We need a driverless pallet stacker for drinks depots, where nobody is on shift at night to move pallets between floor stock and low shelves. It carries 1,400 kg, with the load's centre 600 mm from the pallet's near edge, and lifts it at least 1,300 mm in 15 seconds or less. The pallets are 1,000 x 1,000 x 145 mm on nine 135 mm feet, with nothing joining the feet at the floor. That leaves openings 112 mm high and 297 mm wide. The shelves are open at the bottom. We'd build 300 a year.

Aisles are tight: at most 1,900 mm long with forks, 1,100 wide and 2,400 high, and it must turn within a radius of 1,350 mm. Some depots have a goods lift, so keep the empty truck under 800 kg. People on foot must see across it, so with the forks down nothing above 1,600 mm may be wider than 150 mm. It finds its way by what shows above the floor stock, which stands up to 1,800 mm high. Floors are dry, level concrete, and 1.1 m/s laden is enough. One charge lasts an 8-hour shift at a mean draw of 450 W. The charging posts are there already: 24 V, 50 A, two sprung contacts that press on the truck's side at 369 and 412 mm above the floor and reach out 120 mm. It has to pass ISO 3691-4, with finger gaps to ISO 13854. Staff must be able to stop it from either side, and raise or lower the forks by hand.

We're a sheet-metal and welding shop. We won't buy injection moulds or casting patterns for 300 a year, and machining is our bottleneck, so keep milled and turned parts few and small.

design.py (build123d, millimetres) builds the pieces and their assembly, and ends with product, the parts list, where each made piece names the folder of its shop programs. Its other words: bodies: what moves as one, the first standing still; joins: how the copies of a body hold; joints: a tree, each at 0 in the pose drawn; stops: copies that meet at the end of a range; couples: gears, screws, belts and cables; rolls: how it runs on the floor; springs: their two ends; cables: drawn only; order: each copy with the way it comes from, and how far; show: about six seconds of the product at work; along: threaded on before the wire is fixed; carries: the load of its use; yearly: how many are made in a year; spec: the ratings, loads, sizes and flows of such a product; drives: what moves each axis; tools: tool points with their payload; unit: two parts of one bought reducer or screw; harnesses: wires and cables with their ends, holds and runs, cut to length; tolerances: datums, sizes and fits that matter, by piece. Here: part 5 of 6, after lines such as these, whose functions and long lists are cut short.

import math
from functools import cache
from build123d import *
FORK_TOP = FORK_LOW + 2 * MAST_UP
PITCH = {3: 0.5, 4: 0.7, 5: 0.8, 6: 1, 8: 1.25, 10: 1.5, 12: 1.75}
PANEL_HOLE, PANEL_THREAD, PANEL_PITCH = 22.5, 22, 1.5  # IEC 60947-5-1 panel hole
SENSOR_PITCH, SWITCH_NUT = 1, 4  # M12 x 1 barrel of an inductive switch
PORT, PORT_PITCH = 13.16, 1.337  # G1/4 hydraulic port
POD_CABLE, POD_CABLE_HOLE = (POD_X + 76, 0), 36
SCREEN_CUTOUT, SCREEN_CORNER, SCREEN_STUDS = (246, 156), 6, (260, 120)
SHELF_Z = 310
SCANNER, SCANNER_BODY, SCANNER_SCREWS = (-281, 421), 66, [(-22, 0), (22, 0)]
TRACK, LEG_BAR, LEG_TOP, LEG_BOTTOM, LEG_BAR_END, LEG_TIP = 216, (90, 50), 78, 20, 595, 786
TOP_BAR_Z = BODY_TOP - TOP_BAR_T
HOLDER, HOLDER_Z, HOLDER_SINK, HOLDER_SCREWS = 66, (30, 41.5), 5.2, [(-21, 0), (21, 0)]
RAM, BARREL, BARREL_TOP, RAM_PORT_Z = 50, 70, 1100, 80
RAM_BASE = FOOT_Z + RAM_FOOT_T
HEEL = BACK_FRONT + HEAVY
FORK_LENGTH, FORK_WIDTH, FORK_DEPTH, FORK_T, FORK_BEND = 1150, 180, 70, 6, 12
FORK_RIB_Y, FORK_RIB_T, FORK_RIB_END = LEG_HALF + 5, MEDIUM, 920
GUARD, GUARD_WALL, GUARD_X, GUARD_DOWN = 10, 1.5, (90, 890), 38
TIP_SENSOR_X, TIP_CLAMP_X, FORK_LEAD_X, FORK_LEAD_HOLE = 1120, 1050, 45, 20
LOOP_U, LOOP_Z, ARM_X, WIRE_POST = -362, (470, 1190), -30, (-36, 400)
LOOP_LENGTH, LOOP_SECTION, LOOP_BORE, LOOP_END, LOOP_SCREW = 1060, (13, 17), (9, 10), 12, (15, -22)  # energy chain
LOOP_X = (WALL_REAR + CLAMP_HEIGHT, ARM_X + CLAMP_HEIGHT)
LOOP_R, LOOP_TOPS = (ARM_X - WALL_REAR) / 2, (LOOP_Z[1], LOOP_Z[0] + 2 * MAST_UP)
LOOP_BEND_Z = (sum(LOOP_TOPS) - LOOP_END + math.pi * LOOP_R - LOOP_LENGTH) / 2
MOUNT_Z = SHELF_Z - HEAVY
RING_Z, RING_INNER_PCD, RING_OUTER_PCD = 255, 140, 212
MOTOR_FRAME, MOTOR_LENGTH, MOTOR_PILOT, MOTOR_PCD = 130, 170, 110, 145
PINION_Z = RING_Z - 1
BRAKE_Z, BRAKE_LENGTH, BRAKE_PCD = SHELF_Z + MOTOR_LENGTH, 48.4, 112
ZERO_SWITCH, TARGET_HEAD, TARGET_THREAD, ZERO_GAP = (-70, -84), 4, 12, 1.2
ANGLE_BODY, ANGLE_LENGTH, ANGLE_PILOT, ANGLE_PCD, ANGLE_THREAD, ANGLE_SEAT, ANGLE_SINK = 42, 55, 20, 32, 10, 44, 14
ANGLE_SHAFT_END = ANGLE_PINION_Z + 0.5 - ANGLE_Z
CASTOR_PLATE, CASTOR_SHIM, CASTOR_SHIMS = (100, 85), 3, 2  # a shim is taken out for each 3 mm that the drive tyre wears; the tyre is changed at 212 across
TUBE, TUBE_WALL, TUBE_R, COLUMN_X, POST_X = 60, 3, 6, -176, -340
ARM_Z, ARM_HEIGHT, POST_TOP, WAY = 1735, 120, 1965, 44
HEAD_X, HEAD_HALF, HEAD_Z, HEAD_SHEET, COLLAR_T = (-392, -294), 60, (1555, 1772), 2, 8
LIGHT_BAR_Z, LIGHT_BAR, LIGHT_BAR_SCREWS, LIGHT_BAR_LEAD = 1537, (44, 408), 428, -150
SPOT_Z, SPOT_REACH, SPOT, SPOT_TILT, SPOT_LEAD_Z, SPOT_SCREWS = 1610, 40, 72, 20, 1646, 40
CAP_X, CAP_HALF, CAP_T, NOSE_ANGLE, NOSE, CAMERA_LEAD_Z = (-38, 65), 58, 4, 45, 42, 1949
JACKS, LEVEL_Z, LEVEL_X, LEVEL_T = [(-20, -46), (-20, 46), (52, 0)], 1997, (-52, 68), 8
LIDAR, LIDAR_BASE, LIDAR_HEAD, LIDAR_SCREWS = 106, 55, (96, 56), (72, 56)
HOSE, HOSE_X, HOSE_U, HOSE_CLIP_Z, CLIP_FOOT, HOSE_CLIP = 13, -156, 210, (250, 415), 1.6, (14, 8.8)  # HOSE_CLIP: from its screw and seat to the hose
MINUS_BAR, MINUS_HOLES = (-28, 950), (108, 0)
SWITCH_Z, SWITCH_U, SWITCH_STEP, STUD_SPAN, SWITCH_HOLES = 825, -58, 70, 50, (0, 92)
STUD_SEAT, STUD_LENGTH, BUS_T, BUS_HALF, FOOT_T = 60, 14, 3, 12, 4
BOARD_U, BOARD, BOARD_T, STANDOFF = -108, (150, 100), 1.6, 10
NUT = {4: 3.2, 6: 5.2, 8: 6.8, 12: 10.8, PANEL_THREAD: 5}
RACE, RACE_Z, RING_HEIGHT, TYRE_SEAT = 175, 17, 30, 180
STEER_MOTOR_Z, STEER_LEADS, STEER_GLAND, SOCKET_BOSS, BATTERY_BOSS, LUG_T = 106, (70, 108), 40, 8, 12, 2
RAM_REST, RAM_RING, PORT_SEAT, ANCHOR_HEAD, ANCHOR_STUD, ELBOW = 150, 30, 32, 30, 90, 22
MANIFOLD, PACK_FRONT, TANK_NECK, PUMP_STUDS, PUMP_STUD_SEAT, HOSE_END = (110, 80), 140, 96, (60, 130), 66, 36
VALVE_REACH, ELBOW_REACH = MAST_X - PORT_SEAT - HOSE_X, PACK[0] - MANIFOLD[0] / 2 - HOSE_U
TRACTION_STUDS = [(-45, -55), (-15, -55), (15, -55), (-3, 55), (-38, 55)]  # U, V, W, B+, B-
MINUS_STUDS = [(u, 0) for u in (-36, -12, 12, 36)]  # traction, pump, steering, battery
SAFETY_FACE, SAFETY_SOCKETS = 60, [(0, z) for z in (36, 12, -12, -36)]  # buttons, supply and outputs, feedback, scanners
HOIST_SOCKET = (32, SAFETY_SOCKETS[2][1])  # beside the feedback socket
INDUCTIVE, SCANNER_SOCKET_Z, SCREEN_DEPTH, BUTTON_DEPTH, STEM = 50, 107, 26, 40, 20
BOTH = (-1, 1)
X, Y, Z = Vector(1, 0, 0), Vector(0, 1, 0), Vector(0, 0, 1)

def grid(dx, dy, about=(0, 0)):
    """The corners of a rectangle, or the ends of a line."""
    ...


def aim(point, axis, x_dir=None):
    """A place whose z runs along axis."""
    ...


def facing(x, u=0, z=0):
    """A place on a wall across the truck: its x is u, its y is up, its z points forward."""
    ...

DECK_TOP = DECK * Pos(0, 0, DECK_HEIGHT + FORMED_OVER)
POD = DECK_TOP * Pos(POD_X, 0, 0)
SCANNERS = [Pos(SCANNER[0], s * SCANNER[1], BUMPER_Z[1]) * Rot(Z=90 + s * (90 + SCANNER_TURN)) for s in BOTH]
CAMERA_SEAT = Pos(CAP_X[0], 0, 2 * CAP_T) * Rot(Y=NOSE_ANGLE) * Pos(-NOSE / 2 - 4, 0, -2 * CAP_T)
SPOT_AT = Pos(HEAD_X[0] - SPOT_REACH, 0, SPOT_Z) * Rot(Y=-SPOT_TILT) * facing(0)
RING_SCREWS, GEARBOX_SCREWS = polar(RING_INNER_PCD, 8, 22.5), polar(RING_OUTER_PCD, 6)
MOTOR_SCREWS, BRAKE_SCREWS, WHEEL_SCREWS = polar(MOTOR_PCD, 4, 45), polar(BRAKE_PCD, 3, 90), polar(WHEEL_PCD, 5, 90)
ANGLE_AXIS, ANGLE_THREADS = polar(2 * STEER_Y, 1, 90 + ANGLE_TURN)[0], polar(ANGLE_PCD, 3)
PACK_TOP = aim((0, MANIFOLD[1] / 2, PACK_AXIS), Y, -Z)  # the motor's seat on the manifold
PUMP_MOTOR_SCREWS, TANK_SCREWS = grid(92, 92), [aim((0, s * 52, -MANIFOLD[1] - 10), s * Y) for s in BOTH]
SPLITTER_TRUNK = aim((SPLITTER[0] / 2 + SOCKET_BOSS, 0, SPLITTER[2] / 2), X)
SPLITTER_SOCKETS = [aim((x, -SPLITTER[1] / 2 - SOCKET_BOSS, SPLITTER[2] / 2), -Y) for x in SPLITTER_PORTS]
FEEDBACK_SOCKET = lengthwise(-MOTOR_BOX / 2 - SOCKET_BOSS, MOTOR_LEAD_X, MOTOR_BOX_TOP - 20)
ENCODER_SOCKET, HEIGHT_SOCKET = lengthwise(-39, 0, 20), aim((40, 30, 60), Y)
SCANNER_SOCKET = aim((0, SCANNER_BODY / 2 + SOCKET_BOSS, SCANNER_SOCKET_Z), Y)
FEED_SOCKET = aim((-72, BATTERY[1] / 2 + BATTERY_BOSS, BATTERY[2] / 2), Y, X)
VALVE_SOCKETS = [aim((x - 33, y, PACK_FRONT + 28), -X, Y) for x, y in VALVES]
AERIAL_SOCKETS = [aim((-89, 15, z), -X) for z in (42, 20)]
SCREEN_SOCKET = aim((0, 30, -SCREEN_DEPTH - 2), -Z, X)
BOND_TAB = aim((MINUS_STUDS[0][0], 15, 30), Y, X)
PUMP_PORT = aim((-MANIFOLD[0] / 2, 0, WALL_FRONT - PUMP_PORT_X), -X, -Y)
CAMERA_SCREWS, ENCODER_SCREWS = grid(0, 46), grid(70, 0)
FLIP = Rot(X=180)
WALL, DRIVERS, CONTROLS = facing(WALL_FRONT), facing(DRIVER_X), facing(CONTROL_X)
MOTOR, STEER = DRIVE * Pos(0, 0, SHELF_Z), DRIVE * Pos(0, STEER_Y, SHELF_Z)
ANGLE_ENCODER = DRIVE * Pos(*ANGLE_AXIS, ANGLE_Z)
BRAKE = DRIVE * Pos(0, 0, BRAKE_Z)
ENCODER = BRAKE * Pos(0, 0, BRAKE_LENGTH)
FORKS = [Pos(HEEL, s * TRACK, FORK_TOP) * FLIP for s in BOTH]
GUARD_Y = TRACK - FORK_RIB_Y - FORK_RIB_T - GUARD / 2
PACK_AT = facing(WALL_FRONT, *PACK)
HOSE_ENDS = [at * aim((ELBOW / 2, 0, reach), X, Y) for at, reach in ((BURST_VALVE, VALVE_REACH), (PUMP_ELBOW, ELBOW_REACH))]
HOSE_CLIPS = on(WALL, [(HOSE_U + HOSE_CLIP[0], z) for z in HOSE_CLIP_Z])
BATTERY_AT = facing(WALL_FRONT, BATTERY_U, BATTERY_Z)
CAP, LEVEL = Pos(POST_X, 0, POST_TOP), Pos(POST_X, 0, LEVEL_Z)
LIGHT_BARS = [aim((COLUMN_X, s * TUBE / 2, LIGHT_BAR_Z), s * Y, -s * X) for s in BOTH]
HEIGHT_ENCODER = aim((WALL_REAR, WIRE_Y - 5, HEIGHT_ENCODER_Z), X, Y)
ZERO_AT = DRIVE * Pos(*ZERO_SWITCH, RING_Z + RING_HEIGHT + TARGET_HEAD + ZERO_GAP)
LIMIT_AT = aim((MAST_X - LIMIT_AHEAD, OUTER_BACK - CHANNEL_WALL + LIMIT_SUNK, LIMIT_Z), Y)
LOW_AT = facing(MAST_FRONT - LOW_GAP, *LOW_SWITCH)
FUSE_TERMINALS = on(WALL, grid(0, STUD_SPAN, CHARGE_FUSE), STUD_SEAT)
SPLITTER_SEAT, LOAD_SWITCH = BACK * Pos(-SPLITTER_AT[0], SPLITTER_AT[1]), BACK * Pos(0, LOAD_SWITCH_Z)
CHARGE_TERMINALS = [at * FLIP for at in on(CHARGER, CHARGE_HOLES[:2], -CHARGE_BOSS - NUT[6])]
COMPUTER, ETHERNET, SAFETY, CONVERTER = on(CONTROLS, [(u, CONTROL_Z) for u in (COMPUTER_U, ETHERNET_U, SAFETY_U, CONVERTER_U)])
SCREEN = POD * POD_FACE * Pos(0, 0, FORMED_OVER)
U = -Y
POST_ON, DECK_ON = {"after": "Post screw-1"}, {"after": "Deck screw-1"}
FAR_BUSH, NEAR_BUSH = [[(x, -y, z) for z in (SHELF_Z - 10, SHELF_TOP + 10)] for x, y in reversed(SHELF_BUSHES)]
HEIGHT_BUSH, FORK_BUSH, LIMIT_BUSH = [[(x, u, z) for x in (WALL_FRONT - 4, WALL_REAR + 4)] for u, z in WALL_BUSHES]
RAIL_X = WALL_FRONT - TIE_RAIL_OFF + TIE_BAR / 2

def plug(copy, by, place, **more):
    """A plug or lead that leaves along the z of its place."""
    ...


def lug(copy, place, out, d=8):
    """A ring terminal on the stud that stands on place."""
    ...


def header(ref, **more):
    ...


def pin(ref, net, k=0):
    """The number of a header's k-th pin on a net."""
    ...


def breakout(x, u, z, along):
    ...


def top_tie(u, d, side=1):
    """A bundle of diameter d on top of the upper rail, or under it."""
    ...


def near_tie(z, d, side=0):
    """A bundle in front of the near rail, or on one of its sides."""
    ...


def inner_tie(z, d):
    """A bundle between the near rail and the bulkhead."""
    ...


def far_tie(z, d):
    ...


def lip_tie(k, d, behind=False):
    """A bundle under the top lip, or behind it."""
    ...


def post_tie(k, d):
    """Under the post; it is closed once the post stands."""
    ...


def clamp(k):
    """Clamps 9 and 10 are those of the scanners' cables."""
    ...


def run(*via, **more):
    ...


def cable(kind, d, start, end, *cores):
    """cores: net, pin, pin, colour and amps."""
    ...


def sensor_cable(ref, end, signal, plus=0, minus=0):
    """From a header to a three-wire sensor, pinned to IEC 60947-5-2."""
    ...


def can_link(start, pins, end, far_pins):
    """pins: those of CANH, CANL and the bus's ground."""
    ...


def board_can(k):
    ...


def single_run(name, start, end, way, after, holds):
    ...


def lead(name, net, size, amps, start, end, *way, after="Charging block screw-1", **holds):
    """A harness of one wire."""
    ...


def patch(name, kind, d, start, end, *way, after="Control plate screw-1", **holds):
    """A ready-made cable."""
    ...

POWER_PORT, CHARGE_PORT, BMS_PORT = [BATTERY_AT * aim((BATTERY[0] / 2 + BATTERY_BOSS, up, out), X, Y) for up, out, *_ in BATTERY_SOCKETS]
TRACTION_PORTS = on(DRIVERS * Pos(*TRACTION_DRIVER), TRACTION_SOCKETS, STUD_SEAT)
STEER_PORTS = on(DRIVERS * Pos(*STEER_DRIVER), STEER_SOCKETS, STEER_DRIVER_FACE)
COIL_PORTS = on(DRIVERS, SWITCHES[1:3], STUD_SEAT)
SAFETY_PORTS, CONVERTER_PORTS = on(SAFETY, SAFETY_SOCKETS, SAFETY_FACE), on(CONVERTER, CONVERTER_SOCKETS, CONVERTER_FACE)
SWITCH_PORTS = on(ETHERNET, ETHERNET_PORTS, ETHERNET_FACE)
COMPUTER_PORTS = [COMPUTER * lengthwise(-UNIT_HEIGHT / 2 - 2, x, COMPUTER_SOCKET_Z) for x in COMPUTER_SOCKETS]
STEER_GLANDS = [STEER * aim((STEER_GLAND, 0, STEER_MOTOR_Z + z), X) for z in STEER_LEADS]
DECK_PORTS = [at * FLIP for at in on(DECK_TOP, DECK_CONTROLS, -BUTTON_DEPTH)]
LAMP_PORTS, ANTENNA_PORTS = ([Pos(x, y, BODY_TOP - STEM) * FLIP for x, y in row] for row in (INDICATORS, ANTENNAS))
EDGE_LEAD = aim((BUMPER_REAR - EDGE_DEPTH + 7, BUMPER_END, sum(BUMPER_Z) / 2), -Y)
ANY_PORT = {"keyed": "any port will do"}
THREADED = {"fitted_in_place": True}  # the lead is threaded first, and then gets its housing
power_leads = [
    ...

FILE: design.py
    {"name": "Charge lead", "after": "Charging block screw-1",
     "ends": {"battery": plug("Battery-1", "SB50", CHARGE_PORT, after="Battery screw-1"),
              "minus": lug("Charging stud-1", CHARGE_TERMINALS[0], X, 6), "fuse": lug("Charge fuse-1", FUSE_TERMINALS[1], Z)},
     "holds": {"t": near_tie(520, 7.3, 1), "y": breakout(CHARGE_PORT.position.X, -35, CHARGE_PORT.position.Z, U)},
     "runs": [run("battery", 38, "y"), run("y", 260, (-315, 5, 630), (-265, -45, 610), (-215, -72, 595), "fuse"),
              run("y", 372, (-325, 70, 645), (-235, 178, 612), (-203, 196, 570), "t", 280, (-200, 215, 430), (-215, 300, 385), "minus")],
     "wires": [["CHARGE+", "battery.1", "fuse.1", "16 mm2 flex red", 50], ["CHARGE-", "battery.2", "minus.1", "16 mm2 flex black", 50]]},
    lead("Charge feed", "CONTACT+", "16 mm2 flex red", 50, lug("Charge fuse-1", FUSE_TERMINALS[0], U), lug("Charging stud-2", CHARGE_TERMINALS[1], X, 6),
         285, (-178, 20, 490), (-170, 150, 495), "t", 245, (-176, 225, 408), (-180, 310, 410), t=inner_tie(450, 7.3)),
]

FEEDBACK = (("5V", "red"), ("0V", "blue"), ("CLOCK+", "green"), ("CLOCK-", "yellow"), ("DATA+", "grey"), ("DATA-", "pink"))
drive_loom = {
    "name": "Drive loom", "after": "Bus bar nut-1",
    "ends": {"feedback": plug("Traction motor stator-1", "M12 8", MOTOR * FEEDBACK_SOCKET),
             "traction": plug("Traction driver-1", "Micro-Fit 2x3", TRACTION_PORTS[0]),
             "phases": plug("Steering motor-1", "lead", STEER_GLANDS[0]), "angle": plug("Steering motor-1", "lead", STEER_GLANDS[1]),
             "power": plug("Steering driver-1", "MR60", STEER_PORTS[2]), "servo": plug("Steering driver-1", "Nano-Fit 2x3", STEER_PORTS[3])},
    "holds": {"t1": near_tie(590, 15, -1), "t2": near_tie(710, 14.5, -1), "t3": near_tie(830, 14.5, -1)},
    "runs": [run("feedback", 240, (-200, 150, 440), (-178, 175, 510), "t1"),
             run("phases", 155, "t1"), run("angle", 125, "t1"), run("t1", 225, (-225, 150, 650), (-258, 95, 660), "traction"), run("t1", 121, "t2", 121, "t3"),
             run("t3", 230, (-225, 165, 908), (-256, 118, 920), "power"), run("t3", 290, (-215, 185, 875), (-262, 205, 900), (-290, 172, 922), (-255, 143, 930), "servo")],
    "cables": [cable("6x0.14 screened cable", 5.2, "feedback", "traction", *[(f"TRACTION {net}", k, k, colour, 0.1) for k, (net, colour) in enumerate(FEEDBACK, 1)]),
               cable("3x2.5 silicone cable", 9, "phases", "power", *[(f"STEER {net}", k, k, colour, 17) for k, (net, colour) in enumerate(zip("UVW", ("brown", "black", "grey")), 1)]),
               cable("6x0.14 screened cable", 5.2, "angle", "servo", *[(f"STEER {net}", k, k, colour, 0.1) for k, (net, colour) in enumerate(FEEDBACK, 1)])],
}

SCANNER_CORES = (("24V", "brown"), ("0V", "blue"), ("OSSD1", "white"), ("OSSD2", "green"), ("A1", "pink"), ("A2", "yellow"), ("B1", "black"), ("B2", "grey"),
                 ("C1", "red"), ("C2", "violet"), ("WARNING", "orange"), ("SCREEN", "clear"))  # the pairs A, B and C choose one of eight field sets
ENCODER_CORES = (("0V", "white"), ("24V", "brown"), ("A+", "green"), ("A-", "yellow"), ("B+", "grey"), ("B-", "pink"))
ANGLE_CORES = dict(zip((17, 18, 7, 8, 9, 10), (*ENCODER_CORES[:2], *FEEDBACK[2:])))  # by the safety controller's pins
LOW_SWITCH_CORES = (("24V", "brown"), ("OSSD1", "white"), ("0V", "blue"), ("OSSD2", "black"))
main_loom = {
    "name": "Main loom", "after": "Charging block screw-1",
    "ends": {"converter": plug("DC converter-1", "pluggable 3.81 11", CONVERTER_PORTS[1]), "J1": header("J1"), "J4": header("J4"),
             "safety": plug("Safety controller-1", "pluggable 3.81 20", SAFETY_PORTS[1]), "monitor": plug("Safety controller-1", "Micro-Fit 2x11", SAFETY_PORTS[2]),
             "field": plug("Safety controller-1", "Micro-Fit 2x12", SAFETY_PORTS[3]), "hoist": plug("Safety controller-1", "Nano-Fit 2x3", SAFETY * Pos(*HOIST_SOCKET, SAFETY_FACE)),
             "switch": plug("Ethernet switch-1", "pluggable 3.81 2", SWITCH_PORTS[4]), "computer": plug("Navigation computer-1", "pluggable 3.81 5", COMPUTER_PORTS[1]),
             "bms": plug("Battery-1", "M12 5", BMS_PORT, after="Battery screw-1"), "bond": plug("Minus bar-1", "spade 6.3", DRIVERS * Pos(*MINUS_BAR) * BOND_TAB),
             "steering": plug("Steering driver-1", "Micro-Fit 2x8", STEER_PORTS[1]), "traction": plug("Traction driver-1", "Micro-Fit 2x6", TRACTION_PORTS[1]),
             "main": plug("Main contactor-1", "Mini-Fit 2x2", COIL_PORTS[0]), "pump": plug("Pump contactor-1", "Micro-Fit 2x2", COIL_PORTS[1]),
             "valve": plug("Pump manifold-1", "Superseal 2", PACK_AT * VALVE_SOCKETS[0]), "hold": plug("Pump manifold-1", "Deutsch 2", PACK_AT * VALVE_SOCKETS[1]),
             "encoder": plug("Traction encoder-1", "M12 8", ENCODER * ENCODER_SOCKET),
             "brake": plug("Brake body-1", "lead", BRAKE * Rot(Z=-45) * aim((64, 0, 30), X)), "low": plug("Mast low switch-1", "M8 4", LOW_AT * Pos(0, 0, INDUCTIVE), keyed="yellow plug"),
             "zero": plug("Steering zero switch-1", "M8 4", ZERO_AT * Pos(0, 0, INDUCTIVE)), "height": plug("Fork height encoder-1", "M8 4", HEIGHT_ENCODER * HEIGHT_SOCKET, keyed="label"),
             **{side: plug(f"Safety scanner-{k + 1}", "M12 12", SCANNERS[k] * SCANNER_SOCKET) for k, side in enumerate(("near", "far"))},
             "edge": plug("Safety edge-1", "M8 4", EDGE_LEAD),
             "angle": plug("Steering encoder-1", "M12 8", ANGLE_ENCODER * Pos(0, 0, ANGLE_LENGTH + SOCKET_BOSS), exit=U, keyed="yellow plug")},
    "holds": {**{f"t{k}": top_tie(u, d) for k, (u, d) in enumerate(((-295, 14.5), (-185, 22.5), (-95, 21.5), (10, 19), (100, 18.5), (160, 18.5)), 1)},
              **{f"n{k}": near_tie(z, d) for k, (z, d) in enumerate(((900, 19), (810, 18), (645, 14.5), (560, 13), (470, 13)), 1)},
              **{f"f{k}": far_tie(z, 13.5) for k, z in enumerate((920, 780, 640, 540, 440), 1)}, "c1": clamp(9), "c2": clamp(10), "c3": clamp(1)},
    "runs": [run("f5", 101, "f4", 101, "f3", 141, "f2", 141, "f1", 170, (RAIL_X, -353, 1022), "t1", cover="braid"),
             run("t1", 111, "t2", 91, "t3", 106, "t4", 91, "t5", 60.5, "t6",
                 200, (-204, 212, 1025), (-212, 212, 975), "n1", 91, "n2", 166, "n3", 86, "n4", 91, "n5"),
             run("t1", 160, (-205, -330, 1060), (-235, -318, 1115), "converter"),
             run("t2", 210, (-215, -240, 1062), (-256, -238, 1105), "field"), run("t2", 240, (-222, -228, 1058), (-280, -246, 1115), "monitor", cover="braid"),
             run("t2", 290, (-238, -215, 1058), (-305, -222, 1130), "safety", cover="braid"), run("t2", 195, (-222, -205, 1066), (-262, -198, 1120), "hoist"),
             run("t3", 150, (-205, -132, 1068), (-212, -128, 1110), "J4"), run("t3", 155, (-208, -54, 1068), (-218, -58, 1110), "J1"),
             run("t3", 205, (-215, -30, 1033), (-255, -20, 980), "bms"), run("t3", 95, (-172, -66, 1025), "bond"), run("t4", 185, (-215, 70, 1060), (-248, 88, 1115), "switch"),
             run("t5", 180, (-222, 142, 1036), (-250, 144, 998), "steering"), run("t6", 125, "computer"),
             run("n1", 265, (-235, 160, 840), (-255, 60, 828), "main", cover="braid"), run("n1", 185, (-230, 165, 835), (-238, 105, 825), "pump"),
             run("n2", 175, (-235, 172, 752), (-285, 172, 741), "valve"), run("n2", 160, (-235, 168, 775), (-285, 165, 779), "hold"),
             run("n2", 255, (-235, 160, 735), (-265, 90, 700), "traction", cover="braid"),
             run("n3", 220, (-235, 165, 590), (-285, 120, 556), "encoder"), run("n4", 205, (-212, 160, 505), (-220, 95, 505), "brake"),
             run("n5", 300, (-215, 140, 405), (-255, 84, 390), (-340, 84, 392), "zero"), run("n5", 140, (-215, 185, 415), (-216, 174, 380), "low"),
             run("n5", 275, (-230, 200, 412), (-300, 208, 398), (-358, 188, 392), "angle"),
             run("n5", 345, (-185, 235, 385), (-168, 320, 372), *NEAR_BUSH[::-1], "c1", 165, (-165, 328, 195), (-210, 322, 172), "near"),
             run("f5", 220, *FAR_BUSH[::-1], "c2", 165, (-165, -322, 195), (-210, -322, 172), "far"),
             run("f5", 350, *FAR_BUSH[::-1], (-152, -335, 200), "c3", 105, (-144, -326, 55), "edge"),
             run("f5", 340, *FAR_BUSH[::-1], *HEIGHT_BUSH, (-85, -358, 240), "height")],
    "wires": [*[[net, f"converter.{2 * k + n}", f"{unit}.{n}", f"0.75 mm2 {colour}", amps]
                for k, (unit, plus, amps) in enumerate((("J1", "+24V", 2.2), ("safety", "+24V SAFETY", 3.2), ("switch", "+24V SWITCH", 1.3), ("computer", "+24V COMPUTER", 1.3)))
                for n, net, colour in ((1, plus, "red"), (2, "GND", "black"))],
              ["GND>B-", "converter.11", "bond.1", "1.5 mm2 black", 1.9],
              ["+24V", f"J1.{pin('J1', '+24V', 1)}", "safety.3", "0.75 mm2 red", 1.4],
              ["HOLD+", "hoist.1", "hold.1", "0.5 mm2 orange", 0.7], ["HOLD-", "hoist.2", "hold.2", "0.5 mm2 grey", 0.7],
              ["MAIN+", "safety.5", "main.1", "0.5 mm2 orange", 0.5], ["MAIN-", "safety.6", "main.2", "0.5 mm2 grey", 0.5],
              ["BRAKE+", "safety.13", "brake.1", "0.5 mm2 orange", 1.3], ["BRAKE-", "brake.2", "traction.11", "0.5 mm2 grey", 1.3],
              *[wire for k, driver in enumerate(("traction", "steering")) for wire in (
                  ["+24V LOGIC", f"converter.{9 + k}", f"{driver}.10", "0.5 mm2 red", 0.3],
                  *[[f"{driver.upper()} {net}", f"safety.{3 * k + n}", f"{driver}.{n}", f"0.34 mm2 {colour}", 0.05]
                    for n, net, colour in ((7, "STO 1", "violet"), (8, "STO 2", "violet"), (9, "STO 0V", "black"))])],
              *[[f"{coil.upper()} MIRROR {n}", f"monitor.{12 + 2 * k + n}", f"{coil}.{2 + n}", "0.34 mm2 yellow", 0.01] for k, coil in enumerate(("main", "pump")) for n in (1, 2)],
              *[[net, f"J1.{pin('J1', net)}", f"hoist.{n}", "0.34 mm2 white", 0.01] for n, net in enumerate(("HEIGHT", "NEAR_TIP", "FAR_TIP"), 4)],
              *[wire for coil, rail, n, amps in (("pump", "SAFE_UP", 4, 0.5), ("valve", "SAFE_DOWN", 14, 0.9)) for wire in (
                  [rail, f"J1.{pin('J1', rail)}", f"safety.{n}", "0.5 mm2 orange", amps], [rail, f"J4.{pin('J4', rail)}", f"{coil}.1", "0.5 mm2 orange", amps],
                  [coil.upper(), f"J4.{pin('J4', coil.upper())}", f"{coil}.2", "0.5 mm2 grey", amps])]],
    "cables": [can_link("bms", (4, 5, 3), "safety", (15, 16, 17)), can_link("safety", (18, 19, 20), "J1", board_can(0)), can_link("J1", board_can(1), "steering", (1, 2, 3)),
               can_link("steering", (4, 5, 6), "traction", (1, 2, 3)), can_link("traction", (4, 5, 6), "computer", (3, 4, 5)),
               sensor_cable("J4", "zero", "ZERO"), sensor_cable("J4", "height", "HEIGHT", 1, 1),
               *[cable("12x0.14 screened cable", 6.3, "field", side, *[(f"{side.upper()} SCANNER {net}", 12 * k + n, n, colour, 0.2) for n, (net, colour) in enumerate(SCANNER_CORES, 1)])
                 for k, side in enumerate(("near", "far"))],
               cable("6x0.14 screened cable", 5.2, "monitor", "encoder", *[(f"ENCODER {net}", n, n, colour, 0.05) for n, (net, colour) in enumerate(ENCODER_CORES, 1)]),
               cable("6x0.14 screened cable", 5.2, "monitor", "angle", *[(f"ANGLE {net}", k, n, colour, 0.05) for n, (k, (net, colour)) in enumerate(ANGLE_CORES.items(), 1)]),
               cable("2x0.34 sensor cable", 5, "monitor", "edge", ("EDGE+", 11, 1, "brown", 0.01), ("EDGE-", 12, 3, "blue", 0.01)),
               cable("4x0.34 sensor cable", 5, "monitor", "low", *[(f"MAST LOW {net}", 18 + n, n, colour, 0.03) for n, (net, colour) in enumerate(LOW_SWITCH_CORES, 1)])],
}

BUTTONS = {"START": "Lit button-1", "RESET": "Lit button-2", "RAISE": "Steel button-1", "LOWER": "Steel button-2"}
deck_loom = {
    "name": "Deck loom", "after": "Battery screw-1",
    "ends": {"J3": header("J3"), "safety": plug("Safety controller-1", "pluggable 3.81 14", SAFETY_PORTS[0]),
             "battery": plug("Battery-1", "Deutsch 2", BATTERY_AT * FEED_SOCKET), "converter": plug("DC converter-1", "pluggable 5.08 2", CONVERTER_PORTS[0]),
             **{f"stop{k}": plug(f"Emergency stop body-{k}", "M12 4", DECK_PORTS[k - 1], keyed="yellow plug", **DECK_ON) for k in (1, 2)},
             **{name.lower(): plug(copy, "M12 5", at, keyed="label", **DECK_ON) for (name, copy), at in zip(BUTTONS.items(), DECK_PORTS[2:])},
             "key": plug("Key switch-1", "ferrule", DECK_PORTS[6], **DECK_ON), "limit": plug("Lift limit switch-1", "M8 4", LIMIT_AT * Pos(0, 0, INDUCTIVE)),
             **{f"lamp{k}": plug(f"Indicator lamp-{k}", "M8 3", LAMP_PORTS[k - 1]) for k in (1, 2)}},
    "holds": {"t1": lip_tie(0, 12), "t2": lip_tie(1, 12), "t3": lip_tie(3, 12), "middle": lip_tie(4, 12), "t4": lip_tie(6, 12), "t5": lip_tie(7, 8)},
    "runs": [run("t1", 101, "t2", 126, "t3", 86, "middle", 121, "t4", 131, "t5", cover="braid"),
             run("t2", 145, (-215, -145, 1222), "J3"), run("t2", 85, (-242, -228, 1222), "safety"),
             run("t1", 70, (-232, -318, 1218), "converter"), run("t1", 275, (-240, -348, 1200), (-255, -320, 1100), "battery"),
             run("t1", 185, (-240, -355, 1200), (-255, -345, 1150), "stop2"), run("t1", 125, (-215, -345, 1218), (-190, -355, 1208), "lamp2"),
             run("t1", 190, (-200, -320, 1240), *LIMIT_BUSH, "limit"), run("t5", 140, (-215, 335, 1222), (-190, 352, 1208), "lamp1"), run("t5", 155, (-235, 305, 1200), (-252, 315, 1150), "stop1"),
             run("t4", 130, (-232, 165, 1200), (-243, 178, 1158), "raise"), run("t4", 170, (-230, 210, 1205), (-243, 228, 1158), "lower"),
             run("t4", 165, (-265, 170, 1205), (-285, 198, 1148), "start"), run("t4", 245, (-290, 175, 1200), (-335, 250, 1130), "reset", cover="braid"),
             run("t4", 190, (-280, 165, 1212), (-335, 190, 1168), "key")],
    "wires": [["FEED", "battery.1", "key.1", "1.5 mm2 red", 9], ["KEYED", "key.2", "converter.1", "1.5 mm2 orange", 9], ["B-", "battery.2", "converter.2", "1.5 mm2 black", 9],
              *[[f"{name} {net}", f"safety.{2 * k + n}", f"{name.lower()}.{contact}", "0.34 mm2 blue", 0.01]
                for k, name in enumerate(("RESET", "RAISE", "LOWER")) for net, n, contact in (("TEST", 9, 3), ("IN", 10, 5))],
              *[[f"STOP{k} {net}", f"safety.{4 * k - 4 + n}", f"stop{k}.{n}", "0.34 mm2 yellow", 0.01] for k in (1, 2) for n, net in enumerate(("TEST A", "IN A", "TEST B", "IN B"), 1)],
              *[["V24", f"J3.{pin('J3', 'V24', k)}", f"{end.lower()}.1", "0.34 mm2 brown", 0.1] for k, end in enumerate([*BUTTONS, "lamp1", "lamp2"], 1)],
              *[[name, f"J3.{pin('J3', name)}", f"{name.lower()}.4", "0.34 mm2 black", 0.01] for name in BUTTONS],
              *[[f"{name}_LAMP", f"J3.{pin('J3', name + '_LAMP')}", f"{name.lower()}.2", "0.34 mm2 white", 0.02] for name in ("START", "RESET")],
              *[["INDICATOR", f"J3.{pin('J3', 'INDICATOR', k - 1)}", f"lamp{k}.3", "0.34 mm2 grey", 0.1] for k in (1, 2)]],  # IEC 61076-2-104: minus on pin 3
    "cables": [sensor_cable("J3", "limit", "LIMIT")],
}

POST_LAMPS = {"SPOT": (0.25, 3), "NEAR_BAR": (0.17, 2), "FAR_BAR": (0.17, 2), "BUZZER": (0.02, 2)}  # amps and minus pin; the spotlight's to IEC 61076-2-105
post_loom = {
    "name": "Post loom", "after": "Lead bush-1",
    "ends": {"J2": header("J2", **POST_ON), "port": plug("Ethernet switch-1", "RJ45", SWITCH_PORTS[0], **POST_ON, **ANY_PORT),
             "lidar": plug("Navigation lidar-1", "M12 8", LEVEL * Pos(0, 0, LEVEL_T - SOCKET_BOSS) * FLIP),
             "spot": plug("Spotlight-1", "M5 3", SPOT_AT * Pos(0, 20, -20) * FLIP), "buzzer": plug("Buzzer-1", "lead", Pos(POST_X, 0, HEAD_Z[0] + STEM)),
             **{f"{side}_bar": plug(f"Light bar-{k}", "JST XH 2", LIGHT_BARS[k - 1] * Pos(0, LIGHT_BAR_LEAD) * FLIP, keyed="label") for k, side in ((1, "near"), (2, "far"))}},
    "holds": {"t": post_tie(0, 8), "column": breakout(COLUMN_X, 0, 1345, Z), "arm": breakout(POST_X + 50, 0, ARM_Z - 5, X)},
    "runs": [run("J2", 125, (-198, -48, 1195), (-175, -20, 1172), "t"), run("port", 265, (-272, 55, 1180), (-250, 5, 1140), (-190, -12, 1145), "t"),
             run("t", 150, "column"), run("column", 515, (COLUMN_X, 0, ARM_Z - 60), (COLUMN_X - 40, 0, ARM_Z - 8), "arm", cover="braid"),
             run("column", 70, "near_bar"), run("column", 70, "far_bar"),
             run("arm", 255, (POST_X + 5, 0, ARM_Z + 50), "lidar"), run("arm", 165, (POST_X, 0, ARM_Z - 45), "spot"), run("arm", 180, (POST_X + 8, 0, ARM_Z - 50), "buzzer")],
    "wires": [wire for k, (name, (amps, minus)) in enumerate(POST_LAMPS.items()) for wire in (
        ["V24", f"J2.{pin('J2', 'V24', k)}", f"{name.lower()}.1", "AWG26 black", amps], [name, f"J2.{pin('J2', name)}", f"{name.lower()}.{minus}", "AWG26 grey", amps])],
    "cables": [cable("Cat6 cable", 5.5, "lidar", "port")],
}

data_cables = [
    patch("Camera lead", "Cat6 cable", 5.5, plug("Ethernet switch-1", "RJ45", SWITCH_PORTS[1], **POST_ON, **THREADED, **ANY_PORT),
          plug("Depth camera-1", "lead", CAP * CAMERA_SEAT * aim((15, 0, -12), X)), 245, (-268, 58, 1155), (-240, 28, 1125), (-185, 22, 1140), "t",
          935, (COLUMN_X, 11, 1320), (COLUMN_X, 11, ARM_Z - 60), (COLUMN_X - 40, 11, ARM_Z - 8), (POST_X + 35, 11, ARM_Z), (POST_X, 11, ARM_Z + 50),
          (POST_X, 10, CAMERA_LEAD_Z - 40), (POST_X - TUBE / 2, 0, CAMERA_LEAD_Z), after="Camera screw-1", t=post_tie(1, 5.5)),
    patch("Computer link", "Cat6 cable", 5.5, plug("Ethernet switch-1", "RJ45", SWITCH_PORTS[3], **ANY_PORT), plug("Navigation computer-1", "RJ45", COMPUTER_PORTS[0]),
          255, (-275, 115, 1145), (-255, 160, 1075), (-210, 185, 1062)),
    patch("Screen link", "Cat6 cable", 5.5, plug("Ethernet switch-1", "RJ45", SWITCH_PORTS[2], **ANY_PORT), plug("Touchscreen-1", "RJ45", SCREEN * SCREEN_SOCKET),
          360, (-300, 75, 1165), (-305, 15, 1185), (DECK_TOP * Pos(*POD_CABLE)).position, (POD * Pos(108, 0, 65)).position, after="Pod foot screw-1"),
    patch("Near aerial lead", "coax RG174", 2.8, plug("Antenna-1", "SMA", ANTENNA_PORTS[0]), plug("Navigation computer-1", "SMA", COMPUTER * AERIAL_SOCKETS[1], **ANY_PORT),
          130, (-180, 150, 1228), (-172, 116, 1208)),
    patch("Far aerial lead", "coax RG174", 2.8, plug("Antenna-2", "SMA", ANTENNA_PORTS[1]), plug("Navigation computer-1", "SMA", COMPUTER * AERIAL_SOCKETS[0], **ANY_PORT),
          105, (-195, -155, 1228), "t1", 146, "t2", 130, (-205, 112, 1230), t1=lip_tie(2, 2.8, True), t2=lip_tie(5, 2.8, True)),
]


def sensor_lead(name, signal, k, end, *way, **holds):
    """From a sensor on the carriage to port k of the splitter."""
    port = plug("Sensor splitter-1", "M8 4", SPLITTER_SEAT * SPLITTER_SOCKETS[k], keyed="label", **THREADED)
    cores = ("V24", 1, 1, "brown", 0.03), ("GND", 3, 2, "blue", 0.03), (signal, 4, 3, "black", 0.01)
    return {**single_run(name, port, end, way, "Clamp screw-8", holds), "cables": [cable("3x0.34 sensor cable", 5, "a", "b", *cores)]}


GUARD_Z, WEB_Y = FORK_TOP - GUARD_DOWN, TRACK - (FORK_WIDTH - FORK_T) / 2
FORK_CORES = (("V24", "brown"), ("FAR_TIP", "white"), ("GND", "blue"), ("NEAR_TIP", "black"), ("LOAD", "grey"))
fork_cables = [
    {"name": "Fork cable", "after": "Control plate screw-1",
     "ends": {"J5": header("J5"), "splitter": plug("Sensor splitter-1", "M12 5", SPLITTER_SEAT * SPLITTER_TRUNK)},
     "holds": {"wall": clamp(2), "loop": clamp(3), "back": clamp(6)},
     "runs": [run("J5", 440, (-205, -175, 1108), (-185, -255, 1080), *FORK_BUSH, (-102, -305, 1110), (-106, -312, 1190), (-112, -336, 1226), "wall"),
              run("wall", LOOP_LENGTH, (sum(LOOP_X) / 2, LOOP_U, LOOP_BEND_Z - LOOP_R), "loop", chain=True),
              run("loop", 255, (-8, -345, 756), (HEEL + 2, -295, 764), (HEEL + 7, -245, 732), "back", 205, (HEEL + 8, -205, 560), "splitter")],
     "cables": [cable("5x0.25 robot cable", 5.2, "J5", "splitter", *[(net, pin("J5", net), n, colour, 0.1) for n, (net, colour) in enumerate(FORK_CORES, 1)])]},
    *[sensor_lead(f"{side} tip lead", f"{side.upper()}_TIP", k, plug(f"Fork tip sensor-{k + 1}", "lead", FORKS[k] * facing(TIP_SENSOR_X - 14, 0, FORK_T + 5)),
                  *over, "c", 1187, (HEEL + 14, -s * (WEB_Y - 22), GUARD_Z + 10), (HEEL + FORK_LEAD_X, -s * WEB_Y, GUARD_Z),
                  *[(HEEL + x, -s * GUARD_Y, GUARD_Z) for x in (GUARD_X[0] - 10, *GUARD_X, FORK_RIB_END)], "tip", 57, c=clamp(4 + k), tip=clamp(7 + k))
      for k, (side, s, over) in enumerate((("Near", -1, [200, (HEEL + 12, -15, 456), (HEEL + 10, 60, 450)]), ("Far", 1, [110])))],
    sensor_lead("Load switch lead", "LOAD", 2, plug("Load switch-1", "lead", LOAD_SWITCH * aim((16, 0, 5), X)), 157, (HEEL + 8, -50, 379)),
]
pressure_hose = {
    "name": "Pressure hose", "after": "Hose end-2",
    "ends": {name: plug(copy, "fitting", HOSE_ENDS[k] * Pos(0, 0, HOSE_END), drawn=f"Hose end-{k + 1}")
             for k, (name, copy) in enumerate((("ram", "Burst valve-1"), ("pump", "Pump elbow-1")))},
    "holds": {f"c{k}": {"by": f"Hose clip-{k}", "at": (at * Pos(-HOSE_CLIP[0], 0, HOSE_CLIP[1])).position, "along": Z} for k, at in enumerate(HOSE_CLIPS, 1)},
    "runs": [run("ram", 264, (HOSE_X + 5, HOSE_U - 48, RAM_PORT_Z + 48), "c1", 166, "c2", 301, "pump")],  # no bend is tighter than the 100 mm of EN 853
    "cables": [{"kind": "hydraulic hose DN6 2SN, 400 bar", "d": HOSE, "from": "ram", "to": "pump"}],
}
harnesses = [pressure_hose, *power_leads, drive_loom, main_loom, deck_loom, post_loom, *data_cables, *fork_cables]


# ---------------------------------------------------------------- pieces

S355, S235, DC01, CRMO, ALU = "structural steel S355", "mild steel S235", "steel DC01", "alloy steel 42CrMo4", "aluminium 6061-T6"
BLACK, ZINC, BRIGHT, GREY = "#17191a paint", "zinc steel", "ground steel", "dark grey paint"

MADE = {  # copies, material, finish
    "Bulkhead": (1, S355, BLACK), "Charging side panel": (1, S355, BLACK), "Side panel": (1, S355, BLACK),
    "Top plate": (1, S355, BLACK), "Top lip": (1, S235, BLACK), "Deck frame": (1, S355, BLACK),
    "Corner lug": (2, S355, BLACK), "Shell rail": (2, S235, BLACK), "Skirt": (1, S235, BLACK),
    "Recess floor": (2, S235, BLACK), "Recess wall": (2, S235, BLACK), "Shelf": (1, S355, BLACK),
    "Nose lug": (1, S355, BLACK), "Tail lug": (2, S355, BLACK), "Battery tray": (1, S235, BLACK),
    "Tie rail": (3, S235, BLACK), "Leg bar": (2, S355, BLACK), "Leg cheek": (4, S355, BLACK),
    "Outer mast rail": (2, S355, BLACK), "Mast rib": (6, S355, BLACK), "Ram foot": (1, S355, BLACK),
    "Bumper plate": (1, S235, BLACK), "Bumper rim": (1, S235, BLACK),
    "Bogie link": (4, S355, ZINC), "Roller axle": (4, CRMO, "blackened steel"), "Bogie pivot": (2, CRMO, "blackened steel"),
    "Castor carrier": (2, S355, ZINC), "Guide pin": (4, S355, ZINC), "Guide sleeve": (4, "phosphor bronze", "bronze"),
    "Castor spring": (4, "spring steel", "blackened steel"),
    "Drive plate": (1, S355, ZINC), "Steering pinion": (1, CRMO, "blackened steel"),
    "Inner mast rail": (2, S355, BLACK), "Mast top bar": (1, S355, BLACK), "Mast tie": (1, S355, BLACK),
    "Pulley lug": (4, S355, BLACK), "Pulley pin": (2, CRMO, "blackened steel"), "Pulley spacer": (4, S355, ZINC),
    "Chain pulley": (2, CRMO, BRIGHT), "Anchor plate": (1, S355, BLACK),
    "Carriage plate": (1, S355, BLACK), "Roller plate": (2, S355, BLACK), "Heel stiffener": (2, S355, BLACK),
    "Chain hanger": (2, S355, BLACK), "Fork": (2, S355, BLACK), "Fork rib": (4, S355, BLACK),
    "Guard tube": (2, S235, BLACK), "Pallet stop": (2, S355, BLACK), "Fork nose": (2, S355, BLACK), "Load guard": (1, S235, BLACK),
    "Post foot": (1, S355, BLACK), "Column": (1, S235, BLACK), "Column cap": (1, S235, BLACK), "Post arm": (1, S235, BLACK),
    "Head back": (1, S235, BLACK), "Upper post": (1, S235, BLACK), "Head floor": (1, S355, BLACK), "Head lid": (1, S355, BLACK),
    "Head cover": (1, DC01, BLACK), "Spotlight bracket": (1, DC01, BLACK), "Post cap": (1, S235, BLACK),
    "Levelling plate": (1, ALU, "black anodised aluminium"), "Roof": (1, S355, BLACK),
    "Charging block": (1, "acetal (POM)", "black plastic"), "Charging bar": (2, "copper", "nickel"),
    "Driver plate": (1, ALU, "aluminium"), "Fuse bar": (1, "copper", "tin"), "Distribution bar": (1, "copper", "tin"),
    "Control plate": (1, S235, ZINC),
    "IO board": (1, "FR4", "green"),
    "Shell": (1, "ABS", "#e2532b plastic"), "Deck": (1, "ABS", "#26282b plastic"), "Screen pod": (1, "ABS", "#1c1e20 plastic"),
    "Pod back": (1, S235, BLACK), "Cable arm": (1, S355, BLACK),
    "Castor shim": (2 * CASTOR_SHIMS, S235, ZINC), "Encoder pinion": (1, CRMO, "blackened steel"),
}


def tapped(d, points, z0, z1, male=False, pitch=None, frame=Location()):
    return [{"male": male, "d": d, "pitch": pitch or PITCH[d], "from": (frame * Pos(x, y, z0)).position, "to": (frame * Pos(x, y, z1)).position} for x, y in points]


def standard(count, name, finish=ZINC):
    return count, {"bought": name, "finish": finish}

def unit(count, name, material, finish, grams, *threads, **more):
    listed = {"threads": sum(threads, [])} if threads else {}
    return count, {"bought": name, "material": material, "finish": finish, "grams": grams, **listed, **more}


def elbow_threads(reach):
    return tapped(PORT, CENTRE, 0, -12, True, PORT_PITCH) + tapped(PORT, CENTRE, ELBOW / 2, 0, pitch=PORT_PITCH, frame=aim((0, 0, reach), X))


CENTRE = [(0, 0)]
PANEL_STEM, LAMP_STEM = (tapped(PANEL_THREAD, CENTRE, -depth, 0, True, PANEL_PITCH) for depth in (14, STEM))
POWER_STUDS = tapped(8, grid(0, STUD_SPAN), STUD_SEAT, STUD_SEAT + STUD_LENGTH, True)
CASTOR_UNIT = "stabiliser swivel castor with a ball-bearing polyurethane wheel 125 x 37, plate 100 x 85, 200 kg"
SLEWING_UNIT = "sealed four-point slewing bearing 100 x 250 x 35, outer gear module 2, 123 teeth, static 180 kN"
GEARBOX_UNIT = "helical and spiral bevel wheel gearbox 28:1, 400 N m, oil filled, taper roller bearings, wheel load 1120 kg"
WHEEL_UNIT = "polyurethane drive wheel 230 x 75, 5 holes on 80, 1120 kg"
MOTOR_UNIT = "servo motor 130 frame, 24 V 1570 W, 5 N m, 15 N m peak, 3000 rpm, with magnetic encoder"
BRAKE_UNIT = "spring-applied brake 12 N m, 24 V 30 W, bore 20, with hand release and encoder holes"
STEER_UNIT = "servo motor 24 V 400 W, 1.27 N m, 3000 rpm, with absolute encoder and planetary gearbox 35:1"
ANGLE_UNIT = "absolute multiturn safety encoder 42 mm, keyed shaft 10 on ball bearings, PL d, SSI with check word, 24 V, M12 socket"
RAM_UNIT = "single-acting hydraulic cylinder, ram 50 x 756 stroke, 200 bar, with wiper, seal and guide rings"
PACK_UNIT = ("hydraulic power pack 24 V 2200 W, gear pump 6.8 L/min, relief valve 190 bar, check valve, "
             "normally closed holding valve and proportional lowering valve in series, with hand knobs, 4 L tank")
ROLLER_UNIT = "combined mast bearing 4.458, 88.4 x 30, weld-in hub, side roller on an eccentric, static 72 kN radial and 23 kN axial"
SCANNER_UNIT = "safety laser scanner 270 degrees, 24 V 4 W, two OSSD outputs, eight field sets, warning output, M12 12-pin socket"
LIDAR_UNIT = "navigation lidar 360 degrees, 30 m, power over Ethernet 10 W"
SPOT_UNIT, BAR_UNIT = "blue LED warning spotlight 24 V 6 W", "LED light bar 24 V 4 W"
SCREEN_UNIT = "panel touchscreen 10.9 inch, power over Ethernet 10 W"
STOP_UNIT = "emergency stop button 22 mm, 40 mm head, yellow collar, 2 NC, M12 socket"
BEARING_5005 = "sealed full-complement roller bearing NNF 5005, 25 x 47 x 30, static 65 kN"
INDUCTIVE_BARREL = ("brass", "nickel", 25, tapped(12, CENTRE, 0, 40, True, SENSOR_PITCH))
CONTACTOR = unit(1, "DC contactor 200 A, coil 24 V 12 W with suppressor, mirror contact", "PBT", "black plastic", 520, POWER_STUDS)
PANEL_NUT = ("panel nut M22 x 1.5", "PA6", "grey plastic", 3, tapped(PANEL_THREAD, CENTRE, 0, NUT[PANEL_THREAD], pitch=PANEL_PITCH))

BOUGHT = {
    "Safety edge": unit(1, "self-adhesive safety edge 42 x 28, hollow EPDM with switching strip, 8k2", "rubber", "#2a2b2e rubber", 1100),
    "Safety scanner": unit(2, SCANNER_UNIT, "aluminium", "black paint", 420, tapped(5, SCANNER_SCREWS, 0, 10)),
    "Scanner window": unit(2, SCANNER_UNIT, "PC", "#0c0c10 plastic", 40),
    "Scanner cap": unit(2, SCANNER_UNIT, "aluminium", "aluminium", 15),
    "Scanner lamp": unit(2, SCANNER_UNIT, "PC", "#2a9fb0 plastic", 0.4),
    "Axle pin": unit(8, "slotted spring pin ISO 8752 4 x 30, heavy duty, 11.24 kN", "spring steel", "oiled spring steel", 1.8),
    "Load roller": unit(4, "polyurethane load roller 74 x 70 on a steel core, for two 6204, 550 kg", "steel", "#b8452a plastic", 620),
    "Load bearing inner ring": standard(8, "BEARING 6204", BRIGHT),
    "Load bearing outer ring": standard(8, "BEARING 6204", BRIGHT),
    "Bearing shim": unit(8, "shim ring 20 x 28 x 2, steel, DIN 988", "steel", "bright steel", 4.7),
    "Castor plate": unit(2, CASTOR_UNIT, "zinc steel", ZINC, 304),
    "Castor fork": unit(2, CASTOR_UNIT, "zinc steel", ZINC, 430),
    "Castor wheel": unit(2, CASTOR_UNIT, "PA6", "#b8452a plastic", 358),
    "Guide washer": unit(4, "large or penny washer ISO7093 M10, 30 x 2.5, zinc steel", "mild steel", ZINC, 12),
    "Slewing bearing inner ring": unit(1, SLEWING_UNIT, "bearing steel", BRIGHT, 4000, tapped(10, RING_SCREWS, MOUNT_Z - RING_Z, MOUNT_Z - RING_Z - 22)),
    "Slewing bearing gear ring": unit(1, SLEWING_UNIT, CRMO, BRIGHT, 4900, tapped(6, [ZERO_SWITCH], RING_HEIGHT, RING_HEIGHT - TARGET_THREAD)),
    "Traction gearbox": unit(1, GEARBOX_UNIT, "ductile iron", GREY, 15000, tapped(10, GEARBOX_SCREWS, RING_Z, 239)),
    "Gearbox input": unit(1, GEARBOX_UNIT, "steel", BRIGHT, 400),
    "Gearbox layshaft": unit(1, GEARBOX_UNIT, "steel", BRIGHT, 950),
    "Gearbox output": unit(1, GEARBOX_UNIT, "steel", BRIGHT, 3600, tapped(10, WHEEL_SCREWS, 4, -12)),
    "Drive wheel hub": unit(1, WHEEL_UNIT, "cast iron", GREY, 5200),
    "Drive tyre": unit(1, WHEEL_UNIT, "polyurethane", "#b8452a plastic", 1400),
    "Traction motor stator": unit(1, MOTOR_UNIT, "steel", "black paint", 7400, tapped(6, BRAKE_SCREWS, MOTOR_LENGTH, MOTOR_LENGTH - 15)),
    "Traction motor rotor": unit(1, MOTOR_UNIT, "steel", BRIGHT, 3200),
    "Motor key": unit(1, "parallel key DIN6885 A 6 x 6 x 32, steel C45", "steel C45", "bright steel", 8.7),
    "Brake key": unit(1, "parallel key DIN6885 A 6 x 6 x 14, steel C45", "steel C45", "bright steel", 3.6),
    "Pinion key": unit(1, "parallel key DIN6885 A 5 x 5 x 25, steel C45", "steel C45", "bright steel", 4.7),
    "Brake body": unit(1, BRAKE_UNIT, S235, ZINC, 2344, tapped(4, ENCODER_SCREWS, BRAKE_LENGTH, BRAKE_LENGTH - 10)),
    "Brake disc": unit(1, BRAKE_UNIT, "steel", "black linings", 255),
    "Traction encoder": unit(1, "incremental safety encoder 58 mm, hollow shaft 10, 1024 lines, 24 V", "aluminium", "aluminium", 280),
    "Steering gearbox": unit(1, STEER_UNIT, "steel", "aluminium", 2300),
    "Steering motor": unit(1, STEER_UNIT, "aluminium", "black paint", 900),
    "Steering rotor": unit(1, STEER_UNIT, "steel", BRIGHT, 500),
    "Steering shaft": unit(1, STEER_UNIT, "steel", BRIGHT, 800, tapped(5, CENTRE, PINION_Z + 0.5 - SHELF_Z, PINION_Z + 14.5 - SHELF_Z)),
    "Pinion washer": unit(1, "large or penny washer M5, 20 x 1.2, zinc steel", "mild steel", ZINC, 2.8),
    "Steering encoder": unit(1, ANGLE_UNIT, "aluminium", "aluminium", 170, tapped(4, ANGLE_THREADS, 0, ANGLE_THREAD)),
    "Steering encoder shaft": unit(1, ANGLE_UNIT, "steel", BRIGHT, 85, tapped(4, CENTRE, ANGLE_SHAFT_END, ANGLE_SHAFT_END + ANGLE_THREAD)),
    "Encoder key": unit(1, "parallel key DIN6885 A 3 x 3 x 10, steel C45", "steel C45", "bright steel", 0.7),
    "Encoder pinion washer": unit(1, "large or penny washer M4, 14 x 1, zinc steel", "mild steel", ZINC, 1.1),
    "Steering zero switch": unit(1, "flush inductive switch M12 x 1, range 2 mm, 24 V, PNP, M8 socket", *INDUCTIVE_BARREL),
    "Lift limit switch": unit(1, "flush inductive switch M12 x 1, range 4 mm, 24 V, PNP, M8 socket", *INDUCTIVE_BARREL),
    "Mast low switch": unit(1, "inductive safety switch M12 x 1, range 4 mm, PL d, 24 V, two OSSD outputs, M8 socket", *INDUCTIVE_BARREL),
    "Switch lock nut": unit(3, "thin nut M12 x 1", "brass", "nickel", 4, tapped(12, CENTRE, 0, SWITCH_NUT, pitch=SENSOR_PITCH)),
    "Roller hub": unit(8, ROLLER_UNIT, S355, BRIGHT, 625, tapped(5, HOLDER_SCREWS, HOLDER_Z[0], HOLDER_Z[0] - 12)),
    "Mast roller": unit(8, ROLLER_UNIT, "bearing steel", BRIGHT, 800),
    "Side roller holder": unit(8, ROLLER_UNIT, "steel", BRIGHT, 190),
    "Side roller": unit(8, ROLLER_UNIT, "bearing steel", BRIGHT, 62),
    "Pulley bearing inner ring": unit(2, BEARING_5005, "bearing steel", BRIGHT, 80),
    "Pulley bearing outer ring": unit(2, BEARING_5005, "bearing steel", BRIGHT, 160),
    "Pulley shim": unit(8, "shim ring 25 x 35 x 1, steel, DIN 988", "steel", "bright steel", 3.7),
    "Circlip": unit(4, "shaft circlip DIN 471 25 x 1.2, groove 23.9 x 1.3", "spring steel", "blackened spring steel", 1.8),
    "Lift cylinder barrel": unit(1, RAM_UNIT, "steel", BLACK, 12500, tapped(12, CENTRE, 0, 17),
                                 tapped(PORT, CENTRE, PORT_SEAT, 16, pitch=PORT_PITCH, frame=facing(0, 0, RAM_PORT_Z - RAM_BASE))),
    "Lift cylinder ram": unit(1, RAM_UNIT, "steel C45", "chrome", 16200, tapped(12, CENTRE, TOP_BAR_Z, TOP_BAR_Z - 25)),
    "Burst valve": unit(1, "hose burst valve in an adjustable elbow, G1/4, 350 bar", "steel", ZINC, 225, elbow_threads(VALVE_REACH)),
    "Pump elbow": unit(1, "adjustable hydraulic elbow, G1/4, 350 bar", "steel", ZINC, 90, elbow_threads(ELBOW_REACH)),
    "Hose clip": unit(2, "rubber-lined P-clip 13 mm, band 12, M5", "zinc steel", ZINC, 7.5),
    "Hose end": unit(2, "crimped hose end DN6, G1/4 swivel nipple, 350 bar", "steel", ZINC, 55, tapped(PORT, CENTRE, 0, -9, True, PORT_PITCH)),
    "Pump manifold": unit(1, PACK_UNIT, "aluminium", "aluminium", 5550, tapped(6, PUMP_MOTOR_SCREWS, 0, -14, frame=PACK_TOP),
                          *[tapped(6, CENTRE, -4, -16, frame=PACK_TOP * at) for at in TANK_SCREWS],
                          tapped(PORT, CENTRE, 0, -14, pitch=PORT_PITCH, frame=PUMP_PORT)),
    "Pump motor": unit(1, PACK_UNIT, "steel", "black paint", 9500, *[tapped(8, CENTRE, 0, STUD_LENGTH, True, frame=facing(-PUMP_STUD_SEAT, 0, z)) for z in PUMP_STUDS]),
    "Oil tank": unit(1, PACK_UNIT, "HDPE", "#e8e4d8 plastic", 4200),
    "Chain anchor": unit(4, "leaf chain anchor M12 for BL444, with pin, 45 kN", CRMO, ZINC, 135, tapped(12, CENTRE, 0, -ANCHOR_STUD, True)),
    "Fork tip sensor": unit(2, "photoelectric sensor, 300 mm, 24 V, PNP, with lead", "zinc", "blue plastic", 35),
    "Load switch": unit(1, "photoelectric sensor with background suppression, 5 to 50 mm, 24 V, PNP, with lead", "zinc", "blue plastic", 35),
    "Sensor splitter": unit(1, "passive sensor splitter, one M12 to three M8 sockets, 24 V 2 A", "PBT", "black plastic", 60),
    "Cable clamp": unit(8, "nylon cable clamp 5 mm, M5", "PA6", "black plastic", 3),
    "Scanner cable clamp": unit(2, "nylon cable clamp 6.4 mm, M5", "PA6", "black plastic", 3),
    "Load guard spacer": unit(5, "aluminium round spacer M6 x 20, plain, outside 12", "aluminium", "aluminium", 4.4),
    "Energy chain": unit(1, "energy chain 9 x 10 inside, radius 48, 1050 long, opening links, with end brackets", "PA6", "black plastic", 150),
    "Shelf bush": unit(2, "snap-in nylon cable bush for a 22 mm hole, 20 mm wall", "PA6", "black plastic", 3),
    "Cable bush": unit(3, "snap-in nylon cable bush for a 22 mm hole, 12 mm wall", "PA6", "black plastic", 2),
    "Lead bush": unit(2, "snap-in nylon cable bush for a 12 mm hole, 2 to 3 mm wall", "PA6", "black plastic", 1),
    "Fork height encoder": unit(1, "draw-wire encoder 2 m, absolute, 0 to 10 V, 24 V", "aluminium", "aluminium", 600),
    "Draw-wire eye": unit(1, "wire rope eye for M8, swaged on the encoder's wire", "stainless steel", "stainless steel", 2),
    "Buzzer": unit(1, "panel buzzer 22 mm, 24 V 0.5 W, 90 dB", "PA6", "black plastic", 25, LAMP_STEM),
    "Spotlight": unit(1, SPOT_UNIT, "aluminium", "black paint", 260,
                      *[tapped(5, CENTRE, SPOT / 2 + HEAD_SHEET, SPOT / 2 - 10, frame=aim((0, 0, 0), s * X)) for s in BOTH]),
    "Spotlight lens": unit(1, SPOT_UNIT, "PC", "#8a6cff plastic", 40),
    "Light bar": unit(2, BAR_UNIT, "aluminium", "black paint", 200),
    "Light bar lens": unit(2, BAR_UNIT, "PC", "#b9bfc0 plastic", 110),
    "Depth camera": unit(1, "3D obstacle camera, power over Ethernet 5 W", "aluminium", "aluminium", 130, tapped(4, CAMERA_SCREWS, 0, -8)),
    "Navigation lidar": unit(1, LIDAR_UNIT, "aluminium", "#24282a paint", 700, tapped(5, grid(*LIDAR_SCREWS), 0, 12)),
    "Lidar window": unit(1, LIDAR_UNIT, "PC", "#4a1020 plastic", 200),
    "Lidar display": unit(1, LIDAR_UNIT, "PC", "#2f8f7c plastic", 2),
    "Battery": unit(1, "LiFePO4 battery 24 V 180 Ah in a steel case, with BMS, thermistors, switched charge port and 10 A control fuse", "steel", "#33507a paint", 55000),
    "Block sleeve": unit(2, "knurled press-in compression limiter M6, 9 x 10.2", "brass", "brass", 2.5),
    "Contact sleeve": unit(2, "knurled press-in compression limiter M6, 9 x 32", "brass", "brass", 8),
    "Docking reflector": unit(1, "self-adhesive round reflector 28 mm for photoelectric sensors", "PC", "white plastic", 2.5),
    "Docking tag": unit(1, "self-adhesive passive RFID tag for metal, 34 x 16 x 3", "ABS", "#9aa59c plastic", 2),
    "Traction driver": unit(1, "traction motor driver 24 V, 80 A, 240 A peak, CANopen, STO, logic supply with precharge, brake output", "aluminium", "black plastic", 1700,
                            tapped(8, TRACTION_STUDS, STUD_SEAT, STUD_SEAT + STUD_LENGTH, True)),
    "Steering driver": unit(1, "servo driver 24 V, 25 A, 60 A peak, CANopen, STO, logic supply with precharge", "aluminium", "grey paint", 450),
    "Minus bar": unit(1, "insulated bus bar, four M8 studs and a 6.3 tab, 250 A", "PBT", "black plastic", 260, tapped(8, MINUS_STUDS, STUD_SEAT, STUD_SEAT + STUD_LENGTH, True)),
    "Main fuse": unit(1, "bolt-down fuse 150 A, 32 V, in its holder", "PBT", "black plastic", 150, POWER_STUDS),
    "Steering fuse": unit(1, "bolt-down fuse 25 A, 32 V, in its holder", "PBT", "black plastic", 150, POWER_STUDS),
    "Charge fuse": unit(1, "bolt-down fuse 63 A, 32 V, in its holder", "PBT", "black plastic", 150, POWER_STUDS),
    "Main contactor": CONTACTOR,
    "Pump contactor": CONTACTOR,
    "Control plate spacer": unit(4, "aluminium round spacer M6 x 10, plain, outside 12", "aluminium", "aluminium", 2.2),
    "Navigation computer": unit(1, "fanless navigation computer 24 V 30 W, Wi-Fi, CAN, Ethernet", "aluminium", "black anodised aluminium", 1300),
    "Ethernet switch": unit(1, "PoE Ethernet switch 24 V 30 W", "steel", "#3a5a80 paint", 380),
    "Safety controller": unit(1, "safety controller 24 V 5 W, PL d, two-channel and 0 to 10 V inputs, 2 A outputs with suppressors, speed and position monitor, CANopen", "PC", "yellow plastic", 420),
    "DC converter": unit(1, "isolated DC converter 24 V to 24 V 240 W, five outputs limited to 4 A each", "aluminium", "aluminium", 520),
    "Board standoff": unit(6, "male-female hexagon standoff M3 x 10 + 6, 5.5 across flats, brass", "brass", "brass", 2.2,
                           tapped(3, CENTRE, -0.75, -6, True), tapped(3, CENTRE, STANDOFF, 4)),
    "Shell sleeve": unit(6, "steel spacer sleeve M6 x 3, outside 9", "mild steel", ZINC, 0.7),
    "Shell washer": unit(6, "large or penny washer ISO7093 M6, 18 x 1.6, zinc steel", "mild steel", "blackened steel", 2.8),
    "Pod washer": unit(4, "EPDM washer 4.3 x 9 x 1", "rubber", "black rubber", 0.1),
    "Recessed grip": unit(2, "recessed grip 20 x 46", "PA6", "black plastic", 5),
    "Touchscreen": unit(1, SCREEN_UNIT, "aluminium", "black paint", 900, tapped(4, grid(*SCREEN_STUDS), 0, -9, True)),
    "Screen glass": unit(1, SCREEN_UNIT, "glass", "#8fb4d6 plastic", 170),
    "Emergency stop body": unit(2, STOP_UNIT, "PA6", "yellow plastic", 45, PANEL_STEM),
    "Emergency stop head": unit(2, STOP_UNIT, "PA6", "red plastic", 14),
    "Lit button": unit(2, "push button 22 mm, 2 NO, lit blue 24 V, M12 socket", "PA6", "#4f9cf0 plastic", 30, PANEL_STEM),
    "Steel button": unit(2, "metal push button 22 mm, 2 NO, M12 socket", "stainless steel", "stainless steel", 45, PANEL_STEM),
    "Key switch": unit(1, "key switch 22 mm, 1 NO, 24 V 10 A, screw terminals", "zinc", "chrome", 70, PANEL_STEM),
    "Deck panel nut": unit(7, *PANEL_NUT),
    "Top panel nut": unit(4, *PANEL_NUT),
